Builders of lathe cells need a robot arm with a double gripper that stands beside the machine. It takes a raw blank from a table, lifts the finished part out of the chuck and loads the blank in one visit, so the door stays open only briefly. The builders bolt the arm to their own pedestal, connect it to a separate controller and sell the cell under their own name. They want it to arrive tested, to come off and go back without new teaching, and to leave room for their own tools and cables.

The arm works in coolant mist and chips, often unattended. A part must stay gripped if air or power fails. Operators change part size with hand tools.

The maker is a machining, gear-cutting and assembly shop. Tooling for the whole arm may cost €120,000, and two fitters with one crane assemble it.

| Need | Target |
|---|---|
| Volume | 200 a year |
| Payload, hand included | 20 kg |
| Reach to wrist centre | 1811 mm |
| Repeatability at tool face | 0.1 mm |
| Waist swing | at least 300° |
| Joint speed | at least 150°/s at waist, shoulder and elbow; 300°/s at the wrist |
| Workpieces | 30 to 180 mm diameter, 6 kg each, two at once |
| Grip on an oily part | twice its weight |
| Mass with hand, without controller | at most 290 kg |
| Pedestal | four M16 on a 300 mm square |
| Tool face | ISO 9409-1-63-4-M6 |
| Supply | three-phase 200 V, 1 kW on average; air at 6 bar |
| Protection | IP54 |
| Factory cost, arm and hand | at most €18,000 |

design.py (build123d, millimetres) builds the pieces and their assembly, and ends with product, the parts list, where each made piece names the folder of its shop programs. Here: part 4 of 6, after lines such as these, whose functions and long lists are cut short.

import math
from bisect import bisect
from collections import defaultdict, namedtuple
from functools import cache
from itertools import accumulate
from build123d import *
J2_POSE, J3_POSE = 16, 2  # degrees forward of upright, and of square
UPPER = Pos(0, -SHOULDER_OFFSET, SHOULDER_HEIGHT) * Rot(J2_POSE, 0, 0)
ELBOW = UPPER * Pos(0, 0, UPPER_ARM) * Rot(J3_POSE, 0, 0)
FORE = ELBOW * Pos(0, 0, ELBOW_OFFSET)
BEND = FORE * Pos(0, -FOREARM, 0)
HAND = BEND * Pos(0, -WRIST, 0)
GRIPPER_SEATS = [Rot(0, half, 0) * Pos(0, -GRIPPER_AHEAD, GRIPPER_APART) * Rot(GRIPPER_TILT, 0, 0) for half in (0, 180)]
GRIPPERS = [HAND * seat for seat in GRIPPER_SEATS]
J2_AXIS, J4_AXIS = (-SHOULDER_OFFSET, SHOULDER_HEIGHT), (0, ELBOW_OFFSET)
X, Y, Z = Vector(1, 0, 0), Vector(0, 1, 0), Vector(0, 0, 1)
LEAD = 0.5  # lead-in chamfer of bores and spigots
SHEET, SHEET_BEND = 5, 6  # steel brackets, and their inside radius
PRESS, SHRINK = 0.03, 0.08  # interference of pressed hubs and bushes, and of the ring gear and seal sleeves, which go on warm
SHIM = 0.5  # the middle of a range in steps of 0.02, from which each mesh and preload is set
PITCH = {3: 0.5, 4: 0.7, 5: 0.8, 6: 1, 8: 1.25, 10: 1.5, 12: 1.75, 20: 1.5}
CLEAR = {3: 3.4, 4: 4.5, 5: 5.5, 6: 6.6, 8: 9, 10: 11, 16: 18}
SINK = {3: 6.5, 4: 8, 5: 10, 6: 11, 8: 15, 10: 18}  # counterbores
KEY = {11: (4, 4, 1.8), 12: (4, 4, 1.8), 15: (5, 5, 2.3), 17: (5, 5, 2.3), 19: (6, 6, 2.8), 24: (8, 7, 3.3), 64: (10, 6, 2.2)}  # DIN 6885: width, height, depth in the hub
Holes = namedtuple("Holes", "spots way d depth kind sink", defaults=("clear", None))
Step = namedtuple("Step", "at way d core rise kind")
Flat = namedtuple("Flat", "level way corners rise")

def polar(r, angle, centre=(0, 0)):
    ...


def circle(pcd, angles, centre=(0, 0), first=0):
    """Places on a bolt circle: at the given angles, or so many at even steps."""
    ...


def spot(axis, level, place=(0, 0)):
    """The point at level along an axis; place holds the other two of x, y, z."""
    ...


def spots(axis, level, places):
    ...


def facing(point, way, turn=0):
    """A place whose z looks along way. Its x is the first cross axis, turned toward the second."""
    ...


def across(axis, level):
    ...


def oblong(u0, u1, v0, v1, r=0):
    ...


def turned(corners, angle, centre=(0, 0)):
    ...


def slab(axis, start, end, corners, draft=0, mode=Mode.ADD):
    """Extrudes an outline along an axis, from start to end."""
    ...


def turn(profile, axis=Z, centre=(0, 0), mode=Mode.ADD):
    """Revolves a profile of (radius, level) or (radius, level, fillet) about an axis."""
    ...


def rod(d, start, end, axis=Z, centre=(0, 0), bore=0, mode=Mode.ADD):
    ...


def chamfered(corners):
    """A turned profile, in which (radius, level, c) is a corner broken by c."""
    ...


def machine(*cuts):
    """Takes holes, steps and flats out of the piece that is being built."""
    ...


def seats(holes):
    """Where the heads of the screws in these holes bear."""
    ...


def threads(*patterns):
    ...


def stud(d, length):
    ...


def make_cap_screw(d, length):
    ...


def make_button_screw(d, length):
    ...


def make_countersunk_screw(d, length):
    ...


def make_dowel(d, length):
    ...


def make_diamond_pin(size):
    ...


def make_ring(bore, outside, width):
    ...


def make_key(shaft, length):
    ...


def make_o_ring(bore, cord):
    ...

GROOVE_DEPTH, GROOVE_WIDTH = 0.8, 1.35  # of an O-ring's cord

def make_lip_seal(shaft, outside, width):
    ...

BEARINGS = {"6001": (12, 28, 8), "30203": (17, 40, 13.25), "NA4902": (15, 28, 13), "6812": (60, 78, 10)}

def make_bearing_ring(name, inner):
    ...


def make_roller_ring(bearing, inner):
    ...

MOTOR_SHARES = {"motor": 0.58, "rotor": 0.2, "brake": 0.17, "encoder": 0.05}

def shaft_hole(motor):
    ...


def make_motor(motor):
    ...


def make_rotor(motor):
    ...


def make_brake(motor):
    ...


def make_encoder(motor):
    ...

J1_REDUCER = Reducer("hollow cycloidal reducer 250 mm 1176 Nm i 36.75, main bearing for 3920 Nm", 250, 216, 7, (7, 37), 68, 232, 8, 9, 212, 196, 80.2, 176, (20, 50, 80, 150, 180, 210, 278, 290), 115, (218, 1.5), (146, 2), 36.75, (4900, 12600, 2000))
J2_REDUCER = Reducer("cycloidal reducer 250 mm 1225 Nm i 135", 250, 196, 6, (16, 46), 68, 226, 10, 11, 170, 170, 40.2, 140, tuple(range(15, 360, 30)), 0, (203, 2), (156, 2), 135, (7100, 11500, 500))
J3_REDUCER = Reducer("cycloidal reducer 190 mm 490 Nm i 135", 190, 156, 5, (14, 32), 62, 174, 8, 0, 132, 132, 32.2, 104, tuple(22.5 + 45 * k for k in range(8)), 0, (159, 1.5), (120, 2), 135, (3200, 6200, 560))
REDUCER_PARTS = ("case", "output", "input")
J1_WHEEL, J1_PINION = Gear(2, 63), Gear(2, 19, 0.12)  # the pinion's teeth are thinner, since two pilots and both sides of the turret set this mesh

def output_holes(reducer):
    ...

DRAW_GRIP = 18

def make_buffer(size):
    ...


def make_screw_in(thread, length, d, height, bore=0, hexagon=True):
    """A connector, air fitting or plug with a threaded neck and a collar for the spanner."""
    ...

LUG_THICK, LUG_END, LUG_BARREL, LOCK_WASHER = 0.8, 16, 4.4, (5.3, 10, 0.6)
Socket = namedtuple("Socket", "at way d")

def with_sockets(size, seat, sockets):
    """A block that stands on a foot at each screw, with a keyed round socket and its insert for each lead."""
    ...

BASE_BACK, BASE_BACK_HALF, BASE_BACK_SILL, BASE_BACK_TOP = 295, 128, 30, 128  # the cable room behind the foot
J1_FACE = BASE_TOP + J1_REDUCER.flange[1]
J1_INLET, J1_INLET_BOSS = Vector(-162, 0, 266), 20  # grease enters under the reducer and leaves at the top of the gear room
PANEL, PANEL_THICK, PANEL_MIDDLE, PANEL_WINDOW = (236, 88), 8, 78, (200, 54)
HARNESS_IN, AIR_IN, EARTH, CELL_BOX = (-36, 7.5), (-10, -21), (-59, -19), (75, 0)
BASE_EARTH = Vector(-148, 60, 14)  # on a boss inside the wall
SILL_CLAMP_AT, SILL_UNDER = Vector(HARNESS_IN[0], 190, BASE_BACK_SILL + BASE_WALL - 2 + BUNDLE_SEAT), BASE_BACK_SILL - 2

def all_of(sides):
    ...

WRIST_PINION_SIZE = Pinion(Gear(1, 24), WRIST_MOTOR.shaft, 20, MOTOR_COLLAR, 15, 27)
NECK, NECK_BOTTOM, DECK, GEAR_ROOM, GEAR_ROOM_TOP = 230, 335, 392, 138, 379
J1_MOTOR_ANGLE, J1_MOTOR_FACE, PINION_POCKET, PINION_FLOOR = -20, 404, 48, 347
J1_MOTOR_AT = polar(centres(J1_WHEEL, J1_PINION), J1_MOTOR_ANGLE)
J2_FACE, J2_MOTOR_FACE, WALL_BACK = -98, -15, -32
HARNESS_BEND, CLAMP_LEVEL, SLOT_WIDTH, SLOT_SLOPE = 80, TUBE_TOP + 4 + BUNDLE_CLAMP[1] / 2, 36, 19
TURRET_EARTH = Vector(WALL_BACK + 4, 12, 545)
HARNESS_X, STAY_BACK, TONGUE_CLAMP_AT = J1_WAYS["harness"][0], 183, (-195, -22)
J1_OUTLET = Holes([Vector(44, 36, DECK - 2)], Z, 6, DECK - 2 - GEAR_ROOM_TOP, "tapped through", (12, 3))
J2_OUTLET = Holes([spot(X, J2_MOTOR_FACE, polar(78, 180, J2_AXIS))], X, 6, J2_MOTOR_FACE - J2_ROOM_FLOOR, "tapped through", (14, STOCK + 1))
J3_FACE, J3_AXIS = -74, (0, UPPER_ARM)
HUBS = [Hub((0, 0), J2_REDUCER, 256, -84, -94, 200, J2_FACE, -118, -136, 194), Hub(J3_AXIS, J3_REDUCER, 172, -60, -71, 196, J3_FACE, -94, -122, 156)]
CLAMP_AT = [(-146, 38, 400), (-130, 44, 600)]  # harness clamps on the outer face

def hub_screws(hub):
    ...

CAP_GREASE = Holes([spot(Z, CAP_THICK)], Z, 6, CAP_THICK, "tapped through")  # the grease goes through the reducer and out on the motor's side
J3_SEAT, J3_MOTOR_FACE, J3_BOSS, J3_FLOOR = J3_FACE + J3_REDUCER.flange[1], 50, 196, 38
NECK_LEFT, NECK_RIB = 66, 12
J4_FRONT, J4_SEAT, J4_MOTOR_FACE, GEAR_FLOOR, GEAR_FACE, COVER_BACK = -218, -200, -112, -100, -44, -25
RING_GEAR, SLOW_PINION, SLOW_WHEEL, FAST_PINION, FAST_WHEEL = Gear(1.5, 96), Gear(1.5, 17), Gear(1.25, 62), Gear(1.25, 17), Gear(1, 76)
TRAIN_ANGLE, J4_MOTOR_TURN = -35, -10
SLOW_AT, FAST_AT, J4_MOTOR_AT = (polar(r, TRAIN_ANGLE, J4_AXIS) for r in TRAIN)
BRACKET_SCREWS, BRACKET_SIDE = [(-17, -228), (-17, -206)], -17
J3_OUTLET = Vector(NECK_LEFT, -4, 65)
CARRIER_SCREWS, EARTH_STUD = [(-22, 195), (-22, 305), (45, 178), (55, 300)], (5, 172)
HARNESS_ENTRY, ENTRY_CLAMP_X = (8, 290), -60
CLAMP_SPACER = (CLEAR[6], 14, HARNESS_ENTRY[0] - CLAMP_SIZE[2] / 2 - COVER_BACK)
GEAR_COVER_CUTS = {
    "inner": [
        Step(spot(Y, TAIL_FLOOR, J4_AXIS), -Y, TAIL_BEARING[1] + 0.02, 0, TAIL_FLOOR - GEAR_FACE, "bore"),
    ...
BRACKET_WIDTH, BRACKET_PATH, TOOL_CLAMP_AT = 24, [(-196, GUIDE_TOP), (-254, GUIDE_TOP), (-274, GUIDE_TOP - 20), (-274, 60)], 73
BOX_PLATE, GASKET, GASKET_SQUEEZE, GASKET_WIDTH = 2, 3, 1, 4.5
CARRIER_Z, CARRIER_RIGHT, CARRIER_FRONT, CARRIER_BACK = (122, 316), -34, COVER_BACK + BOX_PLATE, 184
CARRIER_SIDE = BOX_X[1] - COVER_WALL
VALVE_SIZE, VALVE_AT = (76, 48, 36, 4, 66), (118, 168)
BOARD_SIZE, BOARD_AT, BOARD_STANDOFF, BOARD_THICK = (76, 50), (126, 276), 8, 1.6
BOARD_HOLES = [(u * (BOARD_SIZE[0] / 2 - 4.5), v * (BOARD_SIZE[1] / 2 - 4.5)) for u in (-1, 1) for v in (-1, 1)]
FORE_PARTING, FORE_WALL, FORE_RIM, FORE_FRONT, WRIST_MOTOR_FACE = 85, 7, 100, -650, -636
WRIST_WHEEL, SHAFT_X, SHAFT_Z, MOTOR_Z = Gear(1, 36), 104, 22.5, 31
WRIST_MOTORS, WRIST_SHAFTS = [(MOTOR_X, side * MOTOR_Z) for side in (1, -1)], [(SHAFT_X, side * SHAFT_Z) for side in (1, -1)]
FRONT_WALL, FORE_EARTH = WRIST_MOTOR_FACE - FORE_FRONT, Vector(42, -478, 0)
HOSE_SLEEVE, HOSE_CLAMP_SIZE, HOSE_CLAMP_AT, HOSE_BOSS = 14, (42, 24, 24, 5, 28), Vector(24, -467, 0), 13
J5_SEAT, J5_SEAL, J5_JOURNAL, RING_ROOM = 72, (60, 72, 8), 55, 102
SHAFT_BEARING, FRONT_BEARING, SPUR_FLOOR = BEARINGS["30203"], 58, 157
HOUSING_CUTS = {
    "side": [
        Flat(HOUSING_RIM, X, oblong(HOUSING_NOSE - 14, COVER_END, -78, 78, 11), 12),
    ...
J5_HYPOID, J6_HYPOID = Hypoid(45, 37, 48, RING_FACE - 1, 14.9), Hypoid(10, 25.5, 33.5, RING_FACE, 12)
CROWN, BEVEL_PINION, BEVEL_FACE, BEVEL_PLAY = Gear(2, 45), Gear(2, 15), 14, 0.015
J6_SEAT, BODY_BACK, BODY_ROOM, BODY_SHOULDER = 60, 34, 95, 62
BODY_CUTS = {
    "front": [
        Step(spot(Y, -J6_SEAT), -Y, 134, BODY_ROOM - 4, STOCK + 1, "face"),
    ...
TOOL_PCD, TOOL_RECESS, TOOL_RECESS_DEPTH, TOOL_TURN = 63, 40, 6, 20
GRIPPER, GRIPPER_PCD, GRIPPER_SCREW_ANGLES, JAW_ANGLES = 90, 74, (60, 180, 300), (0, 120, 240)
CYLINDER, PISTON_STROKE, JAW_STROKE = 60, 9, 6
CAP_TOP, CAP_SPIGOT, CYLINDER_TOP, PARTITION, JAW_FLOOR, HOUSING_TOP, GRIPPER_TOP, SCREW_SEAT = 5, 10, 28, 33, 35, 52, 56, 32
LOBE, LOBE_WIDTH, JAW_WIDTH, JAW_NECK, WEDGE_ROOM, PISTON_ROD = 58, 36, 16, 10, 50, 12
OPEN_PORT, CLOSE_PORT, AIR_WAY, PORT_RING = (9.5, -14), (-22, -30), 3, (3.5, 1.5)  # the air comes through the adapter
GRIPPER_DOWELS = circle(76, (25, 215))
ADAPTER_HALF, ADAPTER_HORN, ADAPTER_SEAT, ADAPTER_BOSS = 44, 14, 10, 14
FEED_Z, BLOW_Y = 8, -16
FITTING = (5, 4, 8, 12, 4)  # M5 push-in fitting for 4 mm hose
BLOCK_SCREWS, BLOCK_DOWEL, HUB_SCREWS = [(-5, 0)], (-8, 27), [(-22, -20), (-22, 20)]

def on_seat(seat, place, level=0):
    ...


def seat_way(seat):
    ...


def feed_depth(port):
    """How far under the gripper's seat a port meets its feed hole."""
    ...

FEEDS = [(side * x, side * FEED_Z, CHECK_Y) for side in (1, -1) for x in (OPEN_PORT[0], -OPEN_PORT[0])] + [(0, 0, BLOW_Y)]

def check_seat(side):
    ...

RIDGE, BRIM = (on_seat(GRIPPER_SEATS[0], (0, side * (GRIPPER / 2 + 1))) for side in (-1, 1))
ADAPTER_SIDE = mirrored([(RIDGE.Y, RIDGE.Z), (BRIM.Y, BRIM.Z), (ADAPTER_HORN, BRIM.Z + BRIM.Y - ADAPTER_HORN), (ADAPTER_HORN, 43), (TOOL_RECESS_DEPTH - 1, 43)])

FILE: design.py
ADAPTER_CUTS = {
    "back": [
        Flat(0, Y, oblong(-60, 60, -43, 43), ADAPTER_HORN),
        Holes([spot(Y, 0, polar(TOOL_PCD / 2, TOOL_TURN + 135))], Y, 6.03, 9, "reamed"),
        *[Holes([spot(Y, TOOL_RECESS_DEPTH - 1, (x, z))], Y, FITTING[0] - PITCH[5], TOOL_RECESS_DEPTH + 1 - end, "blind") for x, z, end in FEEDS],
        Holes(spots(Y, TOOL_RECESS_DEPTH - 1, [feed[:2] for feed in FEEDS]), Y, FITTING[0], FITTING[1] + 2, "tapped in bore"),
    ],
    "front": [Holes(spots(Y, -ADAPTER_SEAT, circle(TOOL_PCD, 4, first=TOOL_TURN)), -Y, CLEAR[6], ADAPTER_SEAT, sink=(SINK[6], -RIDGE.Y - ADAPTER_SEAT))],
    "left": [*check_seat(1), Holes([Vector(ADAPTER_HALF, BLOW_Y, 0)], X, AIR_WAY, ADAPTER_HALF, "blind"), Holes(spots(X, ADAPTER_HALF, BLOCK_SCREWS), X, 5, 10, "tapped"), Holes([spot(X, ADAPTER_HALF, BLOCK_DOWEL)], X, 4, 6, "reamed")],
    "right": [*check_seat(-1), Holes(spots(X, -ADAPTER_HALF, HUB_SCREWS), -X, 3, 8, "tapped")],
    **{f"seat {k + 1}": [
        Step(on_seat(seat, (0, 0), -ADAPTER_BOSS), seat_way(seat), 160, GRIPPER + 1, ADAPTER_BOSS, "spigot"),
        Holes([on_seat(seat, p) for p in circle(GRIPPER_PCD, GRIPPER_SCREW_ANGLES)], seat_way(seat), 6, 10, "tapped"),
        Holes([on_seat(seat, p) for p in GRIPPER_DOWELS], seat_way(seat), 4, 6, "reamed"),
        *[Holes([on_seat(seat, port)], seat_way(seat), AIR_WAY, feed_depth(port), "blind") for port in (OPEN_PORT, CLOSE_PORT)]] for k, seat in enumerate(GRIPPER_SEATS)},
}
LEAD_GROOVE = [(-ADAPTER_HALF - 6, -2.6), (-5, -2.6, 2.55), (-5, 2.6, 2.55), (-ADAPTER_HALF - 6, 2.6)]
LEAD_GROOVE_FLOOR = -6


def make_v_adapter():
    with BuildPart() as adapter:
        slab(X, -ADAPTER_HALF, ADAPTER_HALF, ADAPTER_SIDE)
        machine(ADAPTER_CUTS["back"][0])
        turn(chamfered([(0, 0), (TOOL_RECESS / 2 - 0.015, 0), (TOOL_RECESS / 2 - 0.015, TOOL_RECESS_DEPTH - 1, LEAD), (0, TOOL_RECESS_DEPTH - 1)]), Y)
        slab(Y, LEAD_GROOVE_FLOOR, ADAPTER_HORN, LEAD_GROOVE, mode=Mode.SUBTRACT)
        machine(*all_of(ADAPTER_CUTS)[1:])
    return adapter.part


CAP_RING, PISTON_RING, ROD_SEAL, ROD_SEAL_SQUEEZE = (57.5, 1.5), (56.5, 2), (PISTON_ROD, 18, 3), 0.4


def ring_seat(ring, level):
    """The corners of an O-ring's groove in a spigot or piston, going up."""
    floor, half = CYLINDER / 2 - GROOVE_DEPTH * ring[1], GROOVE_WIDTH * ring[1] / 2
    return [(CYLINDER / 2 - 0.04, level - half), (floor, level - half), (floor, level + half), (CYLINDER / 2 - 0.04, level + half)]


CAP_RING_AT, PISTON_RING_AT, PISTON_TOP = 7.4, 13.4, CYLINDER_TOP - PISTON_STROKE
GRIPPER_CAP_PROFILE = chamfered([(0, 0), (GRIPPER / 2, 0, LEAD), (GRIPPER / 2, CAP_TOP, LEAD), (CYLINDER / 2 - 0.04, CAP_TOP), *ring_seat(CAP_RING, CAP_RING_AT), (CYLINDER / 2 - 0.04, CAP_SPIGOT, LEAD), (0, CAP_SPIGOT)])
PORT_SEAT = (PORT_RING[0] + 2 * PORT_RING[1] + 0.3, GROOVE_DEPTH * PORT_RING[1])
GRIPPER_CAP_HOLES = [
    Holes(spots(Z, 0, circle(GRIPPER_PCD, GRIPPER_SCREW_ANGLES)), -Z, CLEAR[6], CAP_TOP),
    Holes(spots(Z, 0, GRIPPER_DOWELS), -Z, 4.03, CAP_TOP, "reamed through"),
    Holes([spot(Z, PORT_SEAT[1], OPEN_PORT)], -Z, AIR_WAY, CAP_SPIGOT - PORT_SEAT[1], sink=PORT_SEAT),
    Holes([spot(Z, PORT_SEAT[1], CLOSE_PORT)], -Z, AIR_WAY, CAP_TOP - PORT_SEAT[1], sink=PORT_SEAT),
]


@cache
def make_gripper_cap():
    with BuildPart() as cap:
        turn(GRIPPER_CAP_PROFILE)
        machine(*GRIPPER_CAP_HOLES)
    return cap.part


PISTON_PROFILE = chamfered([
    (0, CAP_SPIGOT), (10, CAP_SPIGOT), (10, CAP_SPIGOT + 0.6), (CYLINDER / 2 - 0.04, CAP_SPIGOT + 0.6, LEAD), *ring_seat(PISTON_RING, PISTON_RING_AT), (CYLINDER / 2 - 0.04, PISTON_TOP - 2.8, 0.3),
    (14, PISTON_TOP - 2.8), (14, PISTON_TOP, 0.3), (PISTON_ROD / 2, PISTON_TOP), (PISTON_ROD / 2, PISTON_TOP - 2), (0, PISTON_TOP - 2)])
PISTON_HOLE = Holes([spot(Z, CAP_SPIGOT)], -Z, CLEAR[5], PISTON_TOP - 2 - CAP_SPIGOT, "countersunk")


@cache
def make_piston():
    with BuildPart() as piston:
        turn(PISTON_PROFILE)
        machine(PISTON_HOLE)
    return piston.part


def star(corners):
    """An outline of three like arms, from the corners of the one on +x."""
    return [corner for angle in JAW_ANGLES for corner in turned(corners, angle)]


def lobed(notch):
    """The gripper's plan: three lobes, and between them a notch for each screw."""
    half, between = LOBE_WIDTH / 2, lambda r, w, corner: (*polar(math.hypot(r, w), 60 + math.degrees(math.atan2(w, r))), corner)
    flank_corners = [between(43.5, -notch, 1), between(GRIPPER_PCD / 2 - notch, -notch, notch - 0.5), between(GRIPPER_PCD / 2 - notch, notch, notch - 0.5), between(43.5, notch, 1)] if notch else []
    return star([(LOBE, -half, 3), (LOBE, half, 3), (38, half, 8), between(43.5, -17, 8), *flank_corners, between(43.5, 17, 8), (*polar(math.hypot(38, half), 120 - math.degrees(math.atan2(half, 38))), 8)])


COVER_SCREWS = [c[:2] for c in star([(r, side * 13) for r in (32, 50) for side in (-1, 1)])]
# Two switches a gripper look up at a window in the jaws. The outer one sees steel only in the last millimetre of closing (no part),
# the inner one only in the last of opening; with both off, a part is held
SWITCH_SIZE, SWITCH_NOSE, SWITCH_SCREW, JAW_WINDOW, JAW_WINDOW_AT = (10, 26, 14), 5, (1, 12.5), 7, 49
SWITCHES = [(JAW_WINDOW_AT + 4.5, JAW_ANGLES[1]), (JAW_WINDOW_AT + JAW_STROKE - 4.5, JAW_ANGLES[2])]
SWITCH_SCREWS = [turned([(r + SWITCH_SCREW[0], SWITCH_SCREW[1])], angle)[0] for r, angle in SWITCHES]
CLOSE_WAY = math.degrees(math.atan2(CLOSE_PORT[1], CLOSE_PORT[0]))
CROSS_WAY, CROSS_LEVEL = Vector(*polar(1, CLOSE_WAY), 0), CYLINDER_TOP - 2
GRIPPER_BODY = GRIPPER - 2
BRACKET_THREADS = [(3, 287, 11), (3, 313, 11), (5, 162, 23)]  # for a user's sensors: size, angle and height
GRIPPER_BODY_CUTS = {
    "top": [
        Step(spot(Z, PARTITION), Z, WEDGE_ROOM, 0, HOUSING_TOP - PARTITION, "pocket"),
        Holes(spots(Z, HOUSING_TOP, COVER_SCREWS), Z, 3, 7, "tapped"),
    ],
    "under": [
        Step(spot(Z, CYLINDER_TOP), -Z, CYLINDER, 0, CYLINDER_TOP - CAP_TOP, "bore"),
        Step(spot(Z, CYLINDER_TOP + ROD_SEAL[2]), -Z, ROD_SEAL[1], 0, ROD_SEAL[2], "bore"),
        Holes([spot(Z, CYLINDER_TOP)], -Z, PISTON_ROD + 0.05, PARTITION - CYLINDER_TOP, "reamed through"),
        Holes(spots(Z, CAP_TOP, circle(GRIPPER_PCD, GRIPPER_SCREW_ANGLES)), -Z, CLEAR[6], SCREW_SEAT - CAP_TOP),
        Holes(spots(Z, CAP_TOP, GRIPPER_DOWELS), -Z, 4.03, 6, "reamed"),
        Holes([spot(Z, CAP_TOP + PORT_SEAT[1], CLOSE_PORT)], -Z, AIR_WAY, CYLINDER_TOP - CAP_TOP - PORT_SEAT[1], "blind", PORT_SEAT),
        Holes(spots(Z, CYLINDER_TOP, [polar(*at) for at in SWITCHES]), -Z, SWITCH_NOSE + 0.2, JAW_FLOOR - CYLINDER_TOP),
        Holes(spots(Z, CYLINDER_TOP, SWITCH_SCREWS), -Z, 3, 7, "tapped"),
    ],
    "jig": [
        Holes([CROSS_WAY * (GRIPPER_BODY / 2) + Z * CROSS_LEVEL], CROSS_WAY, 2.5, (GRIPPER_BODY - CYLINDER) / 2 + 0.5),
        Holes([CROSS_WAY * (GRIPPER_BODY / 2) + Z * CROSS_LEVEL], CROSS_WAY, 3, 5, "tapped"),
        *[Holes([spot(Z, level, polar(GRIPPER_BODY / 2, angle))], spot(Z, 0, polar(1, angle)), d, 5, "tapped") for d, angle, level in BRACKET_THREADS],
    ],
}


def jaw_slots(width, inner, corner=0):
    corners = star([(LOBE + 14, -width / 2), (LOBE + 14, width / 2), (inner, width / 2, corner), (inner, -width / 2, corner)])
    return [corners[k:k + 4] for k in range(0, len(corners), 4)]


BODY_SLOTS, SCREW_NOTCH = jaw_slots(JAW_WIDTH, 10), 6


@cache
def make_gripper_body():
    with BuildPart() as housing:
        rod(GRIPPER_BODY, CAP_TOP, CYLINDER_TOP)
        slab(Z, CYLINDER_TOP, SCREW_SEAT, lobed(0))
        slab(Z, SCREW_SEAT, HOUSING_TOP, lobed(SCREW_NOTCH))
        for slot in BODY_SLOTS:
            slab(Z, JAW_FLOOR, HOUSING_TOP, slot, mode=Mode.SUBTRACT)
        machine(*all_of(GRIPPER_BODY_CUTS))
    return housing.part


GRIPPER_COVER_HOLES = Holes(spots(Z, GRIPPER_TOP, COVER_SCREWS), Z, CLEAR[3], GRIPPER_TOP - HOUSING_TOP, "countersunk")
GRIPPER_GREASE = Holes([spot(Z, GRIPPER_TOP)], Z, 6, GRIPPER_TOP - HOUSING_TOP, "tapped through")  # for the wedge and the guides
JAW_HEEL, JAW_TOP, TONGUE, TONGUE_TOP = 25, 59, 5, HOUSING_TOP - 0.5
COVER_SLOTS = jaw_slots(JAW_NECK + 0.4, JAW_HEEL - 3, 3.1)


@cache
def make_gripper_cover():
    with BuildPart() as cover:
        slab(Z, HOUSING_TOP, GRIPPER_TOP, lobed(SCREW_NOTCH))
        for slot in COVER_SLOTS:
            slab(Z, HOUSING_TOP, GRIPPER_TOP, slot, mode=Mode.SUBTRACT)
        machine(GRIPPER_COVER_HOLES, GRIPPER_GREASE)
    return cover.part


# Each jaw's tongue ends in a slanted T-hook, which slides in a T-slot of the wedge. 980 N bear on 43 mm2 of flat, greased flanks: 23 MPa
HOOK_WIDTH, HOOK_THICK, HOOK_FOOT, HOOK_PLAY, HOOK_SIDE_PLAY = 10, 4, 15, 0.04, 0.1
HOOK_ANGLE = math.degrees(math.atan2(PISTON_STROKE, JAW_STROKE))
HOOK = Pos(HOOK_FOOT, 0, JAW_FLOOR) * Rot(0, HOOK_ANGLE, 0)  # on the hook's inner flank: x runs down the slant, and z out of it
WEDGE, WEDGE_HEAD = WEDGE_ROOM - 1, (PARTITION + 0.5, TONGUE_TOP - PISTON_STROKE)
WEDGE_PROFILE = chamfered([(0, PISTON_TOP - 2), (PISTON_ROD / 2 - 0.01, PISTON_TOP - 2, LEAD), (PISTON_ROD / 2 - 0.01, WEDGE_HEAD[0]), (WEDGE / 2, WEDGE_HEAD[0]), (WEDGE / 2, WEDGE_HEAD[1]), (0, WEDGE_HEAD[1])])
WEDGE_HOLE = Holes([spot(Z, PISTON_TOP - 2)], -Z, 5, 12, "tapped")
T_SLOT, T_NECK = (HOOK_WIDTH + 2 * HOOK_SIDE_PLAY, -HOOK_PLAY, HOOK_THICK), (TONGUE + 2 * HOOK_SIDE_PLAY, 0, 15)  # width, floor, top
T_SLOT_SPAN = (-14, 8)


@cache
def make_wedge():
    with BuildPart(mode=Mode.PRIVATE) as slot:
        for width, floor, top in (T_SLOT, T_NECK):
            slab(X, *T_SLOT_SPAN, oblong(-width / 2, width / 2, floor, top))
    with BuildPart() as wedge:
        turn(WEDGE_PROFILE)
        with PolarLocations(0, len(JAW_ANGLES)):
            add(HOOK * slot.part, mode=Mode.SUBTRACT)
        machine(WEDGE_HOLE)
    return wedge.part


def on_hook(height, level):
    """The point of a jaw's side at a level, so high over the hook's inner flank."""
    return HOOK_FOOT + height / math.sin(math.radians(HOOK_ANGLE)) - (level - JAW_FLOOR) * JAW_STROKE / PISTON_STROKE, level


JAW_PLAY, ARM_SCREWS, FINGER_WIDTH, JAW_END = 0.05, [(34, 0), (50, 0)], 17, LOBE + 4
NECK_PLAY = 0.1  # a side, between the jaw's milled neck and the slot of the finger arm
JAW_SIDE = [on_hook(0, JAW_FLOOR), (JAW_END, JAW_FLOOR), (JAW_END, JAW_TOP), (JAW_HEEL, JAW_TOP), (JAW_HEEL, TONGUE_TOP, 2.1), on_hook(0, TONGUE_TOP)]
HOOK_SIDE = [on_hook(0, JAW_FLOOR), on_hook(HOOK_THICK, JAW_FLOOR), on_hook(HOOK_THICK, TONGUE_TOP), on_hook(0, TONGUE_TOP)]
JAW_HOLES = [Holes(spots(Z, JAW_TOP, ARM_SCREWS), Z, 4, 10, "tapped"), Holes([Vector(JAW_WINDOW_AT, 0, JAW_FLOOR)], -Z, JAW_WINDOW, 3, "flat")]


@cache
def make_jaw():
    foot, neck, top = JAW_WIDTH / 2 - JAW_PLAY, JAW_NECK / 2 - NECK_PLAY, HOUSING_TOP - JAW_PLAY
    with BuildPart() as jaw:
        slab(X, JAW_HEEL, JAW_END, [(-foot, JAW_FLOOR), (foot, JAW_FLOOR), (foot, top), (neck, top), (neck, JAW_TOP), (-neck, JAW_TOP), (-neck, top), (-foot, top)])
        slab(Y, -TONGUE / 2, TONGUE / 2, JAW_SIDE)
        slab(Y, -HOOK_WIDTH / 2, HOOK_WIDTH / 2, HOOK_SIDE)
        machine(*JAW_HOLES)
    return jaw.part


RAIL_FOOT, RAIL_GROOVE, RAIL_TOP, RAIL_ENDS, RAIL_NECK = 57, (68, 73), 79, (11, 97), 13
RAIL_SIDE = [(RAIL_ENDS[0], RAIL_FOOT), (RAIL_ENDS[1] - 19, RAIL_FOOT), (RAIL_ENDS[1], RAIL_FOOT + 10), (RAIL_ENDS[1], RAIL_TOP), (RAIL_ENDS[0], RAIL_TOP)]
RAIL_STOP = oblong(RAIL_ENDS[0] - 3, RAIL_ENDS[0], RAIL_FOOT, RAIL_TOP + 2)
RAIL_HOLES = Holes(spots(Z, JAW_TOP + 8, ARM_SCREWS), Z, CLEAR[4], 8, sink=(SINK[4], RAIL_TOP - JAW_TOP - 8))
TICK, TICK_DEPTH, TICK_SPAN, TICKS = 1, 0.3, (63, 66), range(32, 88, 5)  # read at the clamp plate's pointer: 10 mm of diameter a step


@cache
def make_finger_arm():
    half = FINGER_WIDTH / 2
    with BuildPart() as arm:
        slab(Y, -half, half, RAIL_SIDE)
        slab(Y, -half, half, RAIL_STOP)
        slab(X, 0, 100, oblong(-JAW_NECK / 2, JAW_NECK / 2, RAIL_FOOT - 1, JAW_TOP), mode=Mode.SUBTRACT)
        for side in (-1, 1):
            slab(X, 0, 100, oblong(side * RAIL_NECK / 2, side * (half + 1), *RAIL_GROOVE), mode=Mode.SUBTRACT)
        with BuildSketch(across(Y, half)):
            with Locations(*[(x, sum(TICK_SPAN) / 2) for x in TICKS]):
                SlotCenterToCenter(TICK_SPAN[1] - TICK_SPAN[0], TICK, rotation=90)
        extrude(amount=TICK_DEPTH, dir=-Y, mode=Mode.SUBTRACT)
        machine(RAIL_HOLES)
    return arm.part


FINGER_ENDS, FINGER_BACK, FINGER_TIP, FINGER_PIN, FINGER_PIN_WIDTH, FINGER_OFF = (57, 97), 103, 142, 85, 14, 48
FINGER_SIDE = [(FINGER_ENDS[0], RAIL_TOP), (FINGER_ENDS[1], RAIL_TOP), (FINGER_ENDS[1], FINGER_TIP), (FINGER_PIN + 2, FINGER_TIP), (FINGER_PIN, FINGER_TIP - 2), (FINGER_PIN, FINGER_BACK, 3.5), (FINGER_ENDS[0], FINGER_BACK)]
PLATE_SCREWS, PLATE_THICK, PLATE_TOP, BUSH, BUSH_AT = [(64, 83.5), (90, 83.5)], 5, 92, (4.2, 11), 95
FINGER_HOLES = [Holes(spots(Y, FINGER_WIDTH / 2, PLATE_SCREWS), Y, 5, FINGER_WIDTH, "tapped through"), Holes([Vector(FINGER_ENDS[1], 0, BUSH_AT)], X, BUSH[1], FINGER_ENDS[1] - FINGER_ENDS[0], "reamed through")]
BUSH_PROFILE = chamfered([(BUSH[0] / 2, FINGER_ENDS[0]), (BUSH[1] / 2 + PRESS / 2, FINGER_ENDS[0], LEAD), (BUSH[1] / 2 + PRESS / 2, FINGER_ENDS[1], LEAD), (BUSH[0] / 2, FINGER_ENDS[1])])


@cache
def make_finger():
    with BuildPart() as finger:
        slab(Y, -FINGER_WIDTH / 2, FINGER_WIDTH / 2, FINGER_SIDE)
        for side in (-1, 1):
            slab(X, 0, 100, oblong(side * FINGER_PIN_WIDTH / 2, side * FINGER_WIDTH, FINGER_BACK, FINGER_TIP + 1), mode=Mode.SUBTRACT)
        machine(*FINGER_HOLES)
    return finger.part


@cache
def make_finger_bush():
    with BuildPart() as bush:
        turn(BUSH_PROFILE)
    return bush.part


# The clamp plate is a strap: relieved under its screws, it bears on the finger and squeezes the rail's head, under which its lip hooks.
# Four M5 at 6 Nm pinch the rail with 5.7 kN a side. Oily, that holds 1370 N; the wedge gives a finger 815 N at the most.
FINGER_MIDDLE, PLATE_HALF, PLATE_LIP = sum(FINGER_ENDS) / 2, 19, (RAIL_GROOVE[0] + 1.5, RAIL_GROOVE[1], 1.7)
PLATE_OUTLINE = [(-PLATE_HALF, PLATE_TOP), (-PLATE_HALF, PLATE_LIP[0]), (-3, PLATE_LIP[0], 1.6), (-3, PLATE_LIP[0] - 4), (3, PLATE_LIP[0] - 4), (3, PLATE_LIP[0], 1.6), (PLATE_HALF, PLATE_LIP[0]), (PLATE_HALF, PLATE_TOP)]
PLATE_RELIEF = Flat(0.3, -Z, oblong(-PLATE_HALF - 6, PLATE_HALF + 6, RAIL_TOP - 1, PLATE_TOP - 2.5), 0.3)
PLATE_HOLES = Holes(spots(Z, PLATE_THICK, [(u - FINGER_MIDDLE, v) for u, v in PLATE_SCREWS]), Z, CLEAR[5], PLATE_THICK)


@cache
def make_clamp_plate():
    with BuildPart() as plate:
        slab(Z, 0, PLATE_THICK, PLATE_OUTLINE)
        slab(Z, 0, -PLATE_LIP[2], oblong(-PLATE_HALF, PLATE_HALF, *PLATE_LIP[:2]))
        machine(PLATE_RELIEF, PLATE_HOLES)
    return plate.part


@cache
def make_jaw_switch():
    long, wide, high = SWITCH_SIZE
    with BuildPart() as switch:
        slab(Z, CYLINDER_TOP - high, CYLINDER_TOP, oblong(-long / 2, long / 2, -9, wide - 9, 1))
        rod(SWITCH_NOSE, CYLINDER_TOP, JAW_FLOOR - 0.5)
        machine(Holes([spot(Z, CYLINDER_TOP - high, SWITCH_SCREW)], -Z, CLEAR[3], high))
    return switch.part


# Blow-off block and tube on the adapter's left side
BLOCK_TOP, BLOCK_FRONT, BLOCK_HALF, NOZZLE_X, NOZZLE = 76, -26, 39, 60, (8, 1)
BLOCK_CHAMFERS = (4, 8)
BLOCK_PLAN = chamfered([(ADAPTER_HALF, BLOCK_FRONT), (BLOCK_TOP, BLOCK_FRONT, BLOCK_CHAMFERS[0]), (BLOCK_TOP, ADAPTER_HORN, BLOCK_CHAMFERS[1]), (ADAPTER_HALF, ADAPTER_HORN)])
NOZZLE_FITTING = (10, 7, 14, 26, NOZZLE[0] - 0.08)  # its nut swages a ferrule onto the tube
NOZZLE_START, NOZZLE_REACH, NOZZLE_BEND, NOZZLE_TIP = BLOCK_FRONT - NOZZLE_FITTING[3] / 4, -136, 16, 30
BLOCK_HOLES = [
    Holes(spots(X, BLOCK_TOP - 8, BLOCK_SCREWS), X, CLEAR[5], BLOCK_TOP - 8 - ADAPTER_HALF, sink=(SINK[5], 8)),
    Holes([Vector(ADAPTER_HALF + PORT_SEAT[1], BLOW_Y, 0)], -X, AIR_WAY, NOZZLE_X - ADAPTER_HALF, "blind", PORT_SEAT),
    Holes([Vector(NOZZLE_X, BLOCK_FRONT, 0)], -Y, NOZZLE_FITTING[0], 10, "tapped"),
    Holes([spot(X, ADAPTER_HALF, BLOCK_DOWEL)], -X, 4.03, 5, "reamed"),
    Holes([Vector(NOZZLE_X, BLOCK_FRONT, side * 21) for side in (-1, 1)], -Y, 4, 10, "tapped"),  # two screws for a chip guard
    Holes([Vector(ADAPTER_HALF + 6, BLOCK_FRONT, BLOCK_HALF - 5)], -Y, 3, 8, "tapped"),  # and a small one for its corner
]


def make_nozzle_block():
    with BuildPart() as block:
        slab(Z, -BLOCK_HALF, BLOCK_HALF, BLOCK_PLAN)
        machine(*BLOCK_HOLES)
    return block.part


def make_nozzle_tube():
    with BuildPart() as tube:
        with BuildLine() as path:
            FilletPolyline((NOZZLE_X, NOZZLE_START), (NOZZLE_X, NOZZLE_REACH), (NOZZLE_X + NOZZLE_TIP, NOZZLE_REACH), radius=NOZZLE_BEND)
        with BuildSketch(Plane((NOZZLE_X, NOZZLE_START, 0), z_dir=-Y)):
            Circle(NOZZLE[0] / 2)
            Circle(NOZZLE[0] / 2 - NOZZLE[1], mode=Mode.SUBTRACT)
        sweep(path=path.line)
    return tube.part


# On the adapter's right side, with two M8 sockets at each end and the trunk lead's on top
SENSOR_HUB_SIZE, HUB_PITCH = (52, 28, 14, 3, 40), 14
SENSOR_HUB_PLACE = facing(Vector(-ADAPTER_HALF, HUB_SCREWS[0][0], 0), -X, 90)
HUB_SOCKETS = [Socket(Vector(-ADAPTER_HALF - SENSOR_HUB_SIZE[2] / 2, HUB_SCREWS[0][0] + way * HUB_PITCH / 2, end * SENSOR_HUB_SIZE[0] / 2), Z * end, 8) for end in (1, -1) for way in (1, -1)]
HUB_TRUNK = Socket(Vector(-ADAPTER_HALF - SENSOR_HUB_SIZE[2], HUB_SCREWS[0][0], 0), -X, 12)


def make_sensor_hub():
    return with_sockets(SENSOR_HUB_SIZE, SENSOR_HUB_PLACE, [*HUB_SOCKETS, HUB_TRUNK])


# ================================================================ parts list
WHITE, PALE, BLACK, GREY, RED = "#f4f4f4 paint", "#e6e6e6 paint", "#222222 paint", "#585858 paint", "#cf3220 paint"
KHAKI, DARK, BRIGHT, STEEL = "#aaa074 anodised", "#262626 anodised", "aluminium", "steel"
# The light-alloy castings come from the foundry solution-treated and aged to T6: 165 MPa proof stress at least.
IRON, TOUGH_IRON, CAST_ALLOY, ALLOY, HARD_ALLOY, SHEET_ALLOY = "cast iron", "ductile iron", "aluminium A356", "aluminium 6061-T6", "aluminium 7075-T6", "aluminium 5052-H32"
GEAR_STEEL, SHAFT_STEEL, SHEET_STEEL, PLASTIC = "case-hardening steel 16MnCr5", "steel C45", "structural steel S355", "PC-ABS V0"
TOUGH_STEEL, TRACK_STEEL, STAINLESS = "alloy steel 42CrMo4", "stainless steel 420", "stainless steel 304"
MADE = {
    "Base": (IRON, GREY), "Connector plate": (ALLOY, DARK), "Cable tube": (SHAFT_STEEL, STEEL), "J1 pinion": (GEAR_STEEL, STEEL),
    "Turret": (TOUGH_IRON, WHITE), "Shroud": (PLASTIC, WHITE), "Upper arm": (CAST_ALLOY, WHITE), "Shoulder cap": (SHEET_ALLOY, WHITE), "Elbow cap": (SHEET_ALLOY, WHITE),
    "Elbow housing": (CAST_ALLOY, WHITE), "J4 shaft": (SHAFT_STEEL, STEEL), "Ring gear": (GEAR_STEEL, STEEL), "Slow wheel": (GEAR_STEEL, STEEL),
    "Fast wheel": (GEAR_STEEL, STEEL), "Slow countershaft": (GEAR_STEEL, STEEL), "Fast countershaft": (GEAR_STEEL, STEEL), "Motor pinion": (GEAR_STEEL, STEEL),
    "Gear cover": (ALLOY, DARK), "Seal ring": (ALLOY, DARK), "J4 motor cover": (CAST_ALLOY, BLACK), "J3 motor cover": (PLASTIC, PALE),
    "Side plate": (SHEET_STEEL, GREY), "Clamp bracket": (SHEET_STEEL, BLACK), "Valve carrier": (SHEET_STEEL, "zinc steel"), "Valve box": (PLASTIC, RED),
    "Valve board": ("FR4", "green plastic"), "Forearm": (CAST_ALLOY, WHITE), "Forearm cover": (PLASTIC, WHITE), "Wrist housing": (CAST_ALLOY, BLACK),
    "Wrist cover": (ALLOY, DARK), "Wrist wheel": (GEAR_STEEL, STEEL), "Bearing retainer": (SHEET_STEEL, STEEL),
    "Bearing spacer": (SHAFT_STEEL, STEEL), "Wrist body": (CAST_ALLOY, BLACK), "Front cap": (ALLOY, DARK), "Tool flange": (SHAFT_STEEL, "nickel"),
    "V adapter": (ALLOY, DARK), "Gripper cap": (ALLOY, BRIGHT), "Piston": (ALLOY, BRIGHT), "Gripper body": (HARD_ALLOY, KHAKI),
    "Gripper cover": (TOUGH_STEEL, "nickel"), "Wedge": (TOUGH_STEEL, STEEL), "Jaw": (GEAR_STEEL, STEEL), "Finger arm": (HARD_ALLOY, BRIGHT),
    "Finger": (HARD_ALLOY, BRIGHT), "Finger bush": ("brass C360", "brass"), "Clamp plate": (TOUGH_STEEL, "blackened steel"), "Nozzle block": (ALLOY, KHAKI),
    "Nozzle tube": (STAINLESS, "stainless steel"), "J4 seal sleeve": (TRACK_STEEL, "stainless steel"), "J5 seal sleeve": (TRACK_STEEL, "stainless steel"),
    "J5 ring shim": (STAINLESS, "stainless steel"), "Crown shim": (STAINLESS, "stainless steel"), "Box plate": (SHEET_ALLOY, RED), "Box gasket": ("foam", "black foam"),
    "Harness stay": (SHEET_STEEL, WHITE), "Harness tongue": (SHEET_STEEL, WHITE),
}
PIECES = {name: {"folder": name.lower().replace(" ", "_"), "material": material, "finish": finish} for name, (material, finish) in MADE.items()}
Bought = namedtuple("Bought", "shape entry")
Copy = namedtuple("Copy", "name body place height")
COPIES = defaultdict(list)

def fit(name, bodies, piece, *places):
    """Enters a piece's copies in the parts list and gives them in their places. Several bodies share the places evenly."""
    if isinstance(piece, Bought):
        piece, PIECES[name] = piece
    bodies, height = [bodies] if isinstance(bodies, str) else bodies, piece.bounding_box().size.Z
    COPIES[name] = [Copy(f"{name}-{k + 1}", bodies[k * len(bodies) // len(places)], place, height) for k, place in enumerate(places)]
    return [place * piece for place in places]


def within(frames, places):
    return [frame * place for frame in ([frames] if isinstance(frames, Location) else frames) for place in places]


def heads(frames, holes):
    return within(frames, seats(holes))


def up(frames, *levels):
    return within(frames, [Pos(0, 0, level) for level in levels])


def cap(d, length):
    return Bought(make_cap_screw(d, length), {"bought": f"ISO4762 M{d}x{length}"})


def button(d, length):
    return Bought(make_button_screw(d, length), {"bought": f"ISO7380 M{d}x{length}"})


def sunk(d, length):
    return Bought(make_countersunk_screw(d, length), {"bought": f"ISO10642 M{d}x{length}"})


def bright(screw):
    return Bought(screw.shape, {**screw.entry, "finish": "zinc steel"})


def dowel(d, length):
    return Bought(make_dowel(d, length), {"bought": f"ISO2338 {d}x{length}"})


def diamond_pin(size):
    return unit(make_diamond_pin(size), f"diamond locating pin {size.d} x {size.length}, hardened and ground")


def o_ring(size):
    return Bought(make_o_ring(*size), {"bought": "ORING {}x{}".format(*size)})


def unit(shape, name, finish="steel", material="steel", **more):
    return Bought(shape, {"bought": name, "finish": finish, "material": material, **more})


def shim_ring(size):
    return unit(make_ring(*size), "shim ring DIN 988 {} x {} x {}, chosen at assembly".format(*size))


def buffer(size):
    return unit(make_buffer(size), "stop pin {} x {} with rubber sleeve, steel 10.9, M{} stud".format(*size), "#484848 rubber", threads=stud(size.stud, size.length))


def grommet(shape, name):
    return unit(shape, name, "black rubber", "rubber EPDM")


def washer(size):
    return unit(make_ring(*size), "shaft end washer {} x {} x {}".format(*size))


def spacer(size):
    return unit(make_ring(*size), "spacer sleeve {:g} x {:g} x {:g}".format(*size), "zinc steel")


def key(size):
    shaft, _, length = size
    return unit(make_key(shaft, length), "parallel key DIN 6885 A {} x {} x {}".format(*KEY[shaft][:2], length))


def seal(size, kind="lip", squeeze=0):
    return unit(make_lip_seal(size[0] - 2 * squeeze, *size[1:]), "{} seal {} x {} x {} NBR".format(kind, *size), "black rubber", "rubber NBR")


def bearing_ring(name, inner):
    kinds = {"30203": ("tapered roller", 79), "NA4902": ("needle roller", 34), "6812": ("sealed ball", 105)}
    if name not in kinds:
        return Bought(make_bearing_ring(name, inner), {"bought": f"BEARING {name}"})
    kind, grams = kinds[name]
    return unit(make_bearing_ring(name, inner), "{} bearing {} {} x {} x {}".format(kind, name, *BEARINGS[name]), grams=round(grams * (0.4 if inner else 0.6)))


def roller_ring(bearing, inner):
    name = f"crossed roller bearing {bearing.name} {bearing.bore} x {bearing.outside} x {bearing.width}, through holes" + ", two dowel holes" * bool(bearing.dowel)
    return unit(make_roller_ring(bearing, inner), name, grams=round(bearing.grams * (0.42 if inner else 0.58)))


def motor_part(motor, part):
    make, finish, holes = {"motor": (make_motor, BLACK, []), "rotor": (make_rotor, STEEL, [shaft_hole(motor)]), "brake": (make_brake, BLACK, []), "encoder": (make_encoder, "red plastic", [])}[part]
    return unit(make(motor), motor.name, finish, grams=round(motor.grams * MOTOR_SHARES[part]), threads=threads(*holes))


def reducer_part(reducer, part, shape):
    return unit(shape, reducer.name, GREY if (reducer, part) == (J1_REDUCER, "case") else "blackened steel", grams=reducer.grams[REDUCER_PARTS.index(part)], threads=threads(output_holes(reducer)) if part == "output" else [])


def screw_in(size, name, finish, material):
    return unit(make_screw_in(*size), name, finish, material, threads=stud(*size[:2]))


# ================================================================ where things sit
J1_AT = Pos(0, 0, J1_FACE)
J2_AT = facing(spot(X, J2_FACE, J2_AXIS), -X)
J3_AT = ELBOW * facing(spot(X, J3_FACE), -X)
J1_MOTOR_SEAT = facing(spot(Z, J1_MOTOR_FACE, J1_MOTOR_AT), -Z)
J2_MOTOR_SEAT = facing(spot(X, J2_MOTOR_FACE, J2_AXIS), -X)
J3_MOTOR_SEAT = ELBOW * facing(spot(X, J3_MOTOR_FACE), -X)
J1_ROTOR = facing(spot(Z, J1_MOTOR_FACE, J1_MOTOR_AT), -Z, J1_MOTOR_ANGLE)
J2_INPUT, J3_INPUT = J2_MOTOR_FACE - J2_FACE, J3_MOTOR_FACE - J3_FACE
BACK_PANEL = facing(Vector(0, BASE_BACK, PANEL_MIDDLE), Y)
CELL_BOX_SEAT = BACK_PANEL * Pos(*CELL_BOX, PANEL_THICK)
SOCKET_SEAT = BACK_PANEL * Pos(*HARNESS_IN, PANEL_THICK)
CAP_SEATS = [UPPER * facing(spot(X, hub.outer, hub.centre), -X) for hub in HUBS]
HUB_SEATS = [heads(UPPER, hub_screws(hub)) for hub in HUBS]
# The harness's five clamps, from the shroud to the valve box, and the two of the J1 bundle
CLAMPED = ["turret", "turret", "upper arm", "upper arm", "elbow"]
ENTRY_CLAMP_SEAT = ELBOW * facing(Vector(ENTRY_CLAMP_X, COVER_BACK + CLAMP_SPACER[2], HARNESS_ENTRY[1]), Y, 90)
CLAMP_SEATS = [facing(Vector(HARNESS_X, STAY_BACK, CLAMP_LEVEL), Y), facing(spot(Z, DECK + SHEET, TONGUE_CLAMP_AT), Z), *[UPPER * facing(Vector(at), -X) for at in CLAMP_AT], ENTRY_CLAMP_SEAT]
SILL_CLAMP, WALL_CLAMP = facing(SILL_CLAMP_AT, -Y, 90), Pos(0, 0, CLAMP_LEVEL)
HOSE_CLAMP_SEAT = FORE * facing(HOSE_CLAMP_AT, -X, 90)

J4_LINE, SLOW_LINE, FAST_LINE = (ELBOW * facing(spot(Y, 0, at), Y, TRAIN_ANGLE) for at in (J4_AXIS, SLOW_AT, FAST_AT))
J4_SQUARE = ELBOW * facing(spot(Y, 0, J4_AXIS), Y)
SIDE_PLATE_SEAT = ELBOW * facing(spot(X, NECK_LEFT), X)
TOOL_CLAMP_SEAT = ELBOW * facing(Vector(BRACKET_SIDE, BRACKET_PATH[-1][0], TOOL_CLAMP_AT), -Y)
VALVE_SEAT, BOARD_SEAT = (ELBOW * facing(spot(X, CARRIER_SIDE - SHEET, at), -X) for at in (VALVE_AT, BOARD_AT))
BOX_PLATE_SEAT, GASKET_SEAT = (ELBOW * facing(spot(Y, level), -Y) for level in (CARRIER_FRONT, CARRIER_FRONT + GASKET))
EARTHED = ["base", "base", "turret", "forearm", "elbow"]
EARTH_SEATS = [BACK_PANEL * facing(spot(Z, 0, EARTH), -Z), facing(BASE_EARTH, -Z), facing(TURRET_EARTH, X, -90), FORE * facing(FORE_EARTH, X), ELBOW * facing(spot(Y, CARRIER_FRONT + SHEET, EARTH_STUD), Y)]
PANEL_LUG, BASE_LUG, TURRET_LUG, FORE_LUG, ELBOW_LUG = EARTH_SEATS
EARTH_HEADS = up(EARTH_SEATS, LUG_THICK + LOCK_WASHER[2])
# The six gear rooms, J1 to J6: the body and seat of each one's nipple and of its outlet plug
NIPPLED, VENTED = ["base", "upper arm", "upper arm", "elbow", "forearm", "wrist"], ["turret", "turret", "elbow", "elbow", "forearm", "wrist"]
J4_PORTS = heads(ELBOW, GEAR_COVER_CUTS["outer"][-1])
INLETS = [facing(J1_INLET, -X), *heads(CAP_SEATS, CAP_GREASE), J4_PORTS[0], *heads(BEND, HOUSING_CUTS["under"][0]), *heads(BEND, BODY_CUTS["under"][0])]
OUTLETS = [*seats(J1_OUTLET), *seats(J2_OUTLET), ELBOW * facing(J3_OUTLET, X), J4_PORTS[1], *heads(BEND, HOUSING_CUTS["under"][1]), *heads(BEND, BODY_CUTS["far side"][0])]
SPACER_SEATS = within(BOARD_SEAT, [Pos(*hole) for hole in BOARD_HOLES])

MESH = [math.degrees(math.atan2(shaft[1] - motor[1], shaft[0] - motor[0])) for motor, shaft in zip(WRIST_MOTORS, WRIST_SHAFTS)]
WRIST_SEATS = [ELBOW * facing(spot(Y, J4_MOTOR_FACE, J4_MOTOR_AT), Y, J4_MOTOR_TURN), *[FORE * facing(spot(Y, WRIST_MOTOR_FACE, at), -Y) for at in WRIST_MOTORS]]
WRIST_ROTORS = [ELBOW * facing(spot(Y, J4_MOTOR_FACE, J4_MOTOR_AT), Y, TRAIN_ANGLE + 180 / WRIST_PINION_SIZE.gear.teeth),
                *[FORE * facing(spot(Y, WRIST_MOTOR_FACE, at), -Y, mesh) for at, mesh in zip(WRIST_MOTORS, MESH)]]
DRIVE_LINES = [BEND * facing(spot(Y, 0, at), Y, mesh + 180 / WRIST_WHEEL.teeth) for at, mesh in zip(WRIST_SHAFTS, MESH)]
SHAFT_BEARING_SEATS = within(DRIVE_LINES, [Pos(0, 0, FRONT_BEARING), Pos(0, 0, SPUR_FLOOR - SHIM) * Rot(180, 0, 0)])
RETAINER_SEAT = BEND * facing(spot(Y, SPUR_FLOOR), Y)
J5_LINE, BEVEL_LINE = (BEND * facing(Vector(), X, angle) for angle in (0, 180))
J6_SQUARE, J6_LINE = (BEND * facing(Vector(), -Y, angle) for angle in (0, TOOL_TURN))
JAWS = within(GRIPPERS, [Rot(0, 0, angle) for angle in JAW_ANGLES])
PLATE_SEATS = within(JAWS, [Plane((FINGER_MIDDLE, side * FINGER_WIDTH / 2, 0), x_dir=X * -side, z_dir=Y * side).location for side in (1, -1)])
SWITCH_SEATS = within(GRIPPERS, [Rot(0, 0, angle) * Pos(r, 0, 0) for r, angle in SWITCHES])

HARD_WASHER = "hardened washer ISO 7089 10, 300 HV"
J1_WASHER, WRIST_WASHER, BEVEL_WASHER = (6.6, 28, 2), (4.3, 16, 1.5), (5.3, 18, 1.5)
NIPPLE, VENT_PLUG = (6, 4, 8, 3), (6, 6, 10, 4)
NIPPLE_NAME = "funnel grease nipple DIN 3405 M6"
CARRIERS, ROTORS, SHAFTS = ["elbow", "forearm", "forearm"], ["J4 rotor", "J5 rotor", "J6 rotor"], ["J5 shaft", "J6 shaft"]
COUNTERSHAFTS, PISTONS = ["slow shaft", "fast shaft"], ["piston 1", "piston 2"]
JAW_BODIES, FINGERS = ([f"{name} {k + 1}" for k in range(len(JAWS))] for name in ("jaw", "finger"))
J5_SET, J6_SET = (f"high-ratio hypoid reducer set, ring and pinion shaft lapped as a pair, i {hypoid.ratio}" for hypoid in (J5_HYPOID, J6_HYPOID))
BEVEL_SET = f"straight bevel gear pair m{CROWN.module} {BEVEL_PINION.teeth}/{CROWN.teeth}, hardened and ground"


def block_heads(frames, size):
    return within(frames, [Pos(side * size[4] / 2, 0, size[2]) for side in (-1, 1)])


def flipped(frame, level, size):
    """A lip seal that fills its seat from level upward, with its open side up, toward the grease."""
    return frame * Pos(0, 0, level + size[2]) * Rot(180, 0, 0)


def draw_head(seat, motor):
    return seat * Pos(0, 0, motor.reach + DRAW_GRIP)


def at_holes(frame, holes, deep):
    """Where dowels stand, so deep in these holes."""
    return up(heads(frame, holes), -deep)


def centre(frame, *offset):
    return tuple((frame * Pos(*offset)).position) if offset else tuple(frame.position)


def heading(frame, way=Z):
    return tuple((frame * Pos(way)).position - frame.position)


# ================================================================ motion
def hinge(name, on, moves, frame, way=Z, limits=None):
    return {"name": name, "type": "hinge", "on": on, "moves": moves, "at": centre(frame), "axis": heading(frame, way), **({"range": limits} if limits else {})}


def slide(name, on, frame, way, limits, **more):
    return {"name": name, "type": "slide", "on": on, "moves": name, "at": centre(frame), "axis": heading(frame, way), "range": limits, **more}


# The hoses have slack for the wrist's whole ranges. With this hand on, the controller's interference check keeps it off the forearm, at about 100 degrees of J5.
JOINTS = [
    hinge("J1", "base", "turret", J1_AT, Z, [-170, 170]),
    hinge("J2", "turret", "upper arm", UPPER * Pos(J2_FACE, 0, 0), X, [-100 - J2_POSE, 160 - J2_POSE]),
    hinge("J3", "upper arm", "elbow", ELBOW * Pos(J3_FACE, 0, 0), X, [-155 - J3_POSE, 95 - J3_POSE]),
    hinge("J4", "elbow", "forearm", FORE * Pos(0, J4_SEAT, 0), -Y, [-200, 200]),
    hinge("J5", "forearm", "wrist", BEND * Pos(J5_SEAT, 0, 0), X, [-180, 180]),
    hinge("J6", "wrist", "hand", BEND * Pos(0, -J6_SEAT, 0), -Y, [-450, 450]),
    hinge("J1 centre gear", "turret", "J1 centre gear", J1_AT),
    hinge("J1 rotor", "turret", "J1 rotor", J1_ROTOR, -Z),
    hinge("J2 rotor", "turret", "J2 rotor", J2_MOTOR_SEAT, -Z),
    hinge("J3 rotor", "elbow", "J3 rotor", J3_MOTOR_SEAT, -Z),
    *[hinge(name, "elbow", name, line * Pos(0, 0, GEAR_FLOOR), -Z) for name, line in zip(COUNTERSHAFTS, (SLOW_LINE, FAST_LINE))],
    *[hinge(name, on, name, rotor, Z if on == "forearm" else -Z) for name, on, rotor in zip(ROTORS, CARRIERS, WRIST_ROTORS)],
    *[hinge(name, "forearm", name, line * Pos(0, 0, SPUR_FLOOR), -Z) for name, line in zip(SHAFTS, DRIVE_LINES)],
    hinge("J6 bevel", "wrist", "J6 bevel", J5_LINE * Pos(0, 0, J5_SEAT)),
    *[slide(name, "hand", gripper * Pos(0, 0, PISTON_RING_AT), Z, [0, PISTON_STROKE]) for name, gripper in zip(PISTONS, GRIPPERS)],
    *[slide(name, "hand", jaw * Pos(JAW_WINDOW_AT, 0, JAW_FLOOR), X, [0, JAW_STROKE]) for name, jaw in zip(JAW_BODIES, JAWS)],
    *[slide(name, on, jaw * Pos(FINGER_MIDDLE, 0, RAIL_TOP), X, [RAIL_ENDS[0] - FINGER_ENDS[0], FINGER_OFF], comes_out=True, holds_by=[f"Clamp plate-{2 * k + 1}", f"Finger arm-{k + 1}"])
      for k, (name, on, jaw) in enumerate(zip(FINGERS, JAW_BODIES, JAWS))],
]
WEDGE_LOOPS = [{"between": [PISTONS[k // 3], name], "type": "slot", "at": centre(jaw * HOOK, -6, 0, HOOK_THICK / 2), "axis": heading(jaw, Y), "along": heading(jaw * HOOK, X)} for k, (name, jaw) in enumerate(zip(JAW_BODIES, JAWS))]


def mesh(follows, drive, small, large, *between):
    return {"follows": follows, "drive": drive, "ratio": -large.teeth / small.teeth, "between": between}


def geared(follows, drive, ratio, *between):
    return {"follows": follows, "drive": drive, "ratio": ratio, "between": between, "unit": True}


COUPLES = [
    geared("J1 centre gear", "J1", J1_REDUCER.ratio - 1, "J1 centre gear-1", "J1 reducer output-1"),
    mesh("J1 rotor", "J1 centre gear", J1_PINION, J1_WHEEL, "J1 pinion-1", "J1 centre gear-1"),
    geared("J2 rotor", "J2", J2_REDUCER.ratio, "J2 input gear-1", "J2 reducer output-1"),
    geared("J3 rotor", "J3", -J3_REDUCER.ratio, "J3 input gear-1", "J3 reducer output-1"),
    mesh("slow shaft", "J4", SLOW_PINION, RING_GEAR, "Slow countershaft-1", "Ring gear-1"),
    mesh("fast shaft", "slow shaft", FAST_PINION, SLOW_WHEEL, "Fast countershaft-1", "Slow wheel-1"),
    mesh("J4 rotor", "fast shaft", WRIST_PINION_SIZE.gear, FAST_WHEEL, "Motor pinion-1", "Fast wheel-1"),
    geared("J5 shaft", "J5", J5_HYPOID.ratio, "J5 hypoid pinion-1", "J5 hypoid ring-1"),
    mesh("J5 rotor", "J5 shaft", WRIST_PINION_SIZE.gear, WRIST_WHEEL, "Motor pinion-2", "Wrist wheel-1"),
    mesh("J6 bevel", "J6", BEVEL_PINION, CROWN, "Bevel pinion-1", "Crown gear-1"),
    geared("J6 shaft", "J6 bevel", -J6_HYPOID.ratio, "J6 hypoid pinion-1", "J6 hypoid ring-1"),
    mesh("J6 rotor", "J6 shaft", WRIST_PINION_SIZE.gear, WRIST_WHEEL, "Motor pinion-3", "Wrist wheel-2"),
]


def servo(joint, motor, number, rated, peak, speed, **more):
    return {"joint": joint, "by": [f"{motor} motor-{number}", f"{motor} rotor-{number}"], "rated": rated, "peak": peak, "speed": speed, "brake": True, **more}


AIR_BAR = 6
PISTON_FORCE = round(AIR_BAR / 10 * math.pi / 4 * (CYLINDER ** 2 - PISTON_ROD ** 2), -1)
BLOW_OFF = {"of": "air", "bar": AIR_BAR, "in": centre(HAND, 0, TOOL_RECESS_DEPTH, 0), "out": centre(HAND, NOZZLE_X + NOZZLE_TIP - 1, NOZZLE_REACH, 0), "bore": 2}
DRIVES = [
    servo("J1", "J1", 1, 800, 2400, 195),  # 8 Nm x 118.5 x 0.85
    servo("J2", "J2", 1, 1225, 3060, 175),  # the reducer's rating; 12 Nm x 135 x 0.85 is more
    servo("J3", "J3", 1, 490, 1225, 180),  # the reducer's rating; 4.6 Nm x 135 x 0.85 is more
    # The wrist's allowed loads are 44, 44 and 22 Nm. The amplifiers limit the peaks to what the gears bear.
    servo("J4", "Wrist", 1, 76, 160, 360),  # 1.3 Nm x 65.2 x 0.9
    servo("J5", "Wrist", 2, 66, 120, 360),  # 1.3 Nm x 67.5 x 0.75
    servo("J6", "Wrist", 3, 33, 55, 550, **{"with": "J5"}),  # the bevel pair's rating; 1.3 Nm x 45 x 0.75 is more
    *[{"joint": name, "by": [f"Gripper body-{k + 1}", f"Piston-{k + 1}"], "rated": PISTON_FORCE, "peak": PISTON_FORCE, "speed": 90} for k, name in enumerate(PISTONS)],
]

SHOW = [
    {"move": {"J1": -35, "J2": 22, "J3": 12, "J5": -7, "J6": 180, "piston 1": PISTON_STROKE}, "seconds": 1.2},
    {"move": {"piston 1": 0}, "seconds": 0.3},
    {"move": {"J1": 30, "J2": -20, "J3": 5, "J4": 45, "J5": -20, "J6": 90, "piston 2": PISTON_STROKE}, "seconds": 1},
    {"move": {"J1": 85, "J2": 25, "J3": -30, "J4": 90, "J5": -45, "J6": 0}, "seconds": 1},
    {"move": {"piston 2": 0}, "seconds": 0.3},
    {"move": {"J6": -180}, "seconds": 0.7},
    {"move": {"piston 1": PISTON_STROKE}, "seconds": 0.3},
    {"move": {"J1": 0, "J2": 0, "J3": 0, "J4": 0, "J5": 0, "J6": 0, "piston 1": 0}, "seconds": 1.3},
]
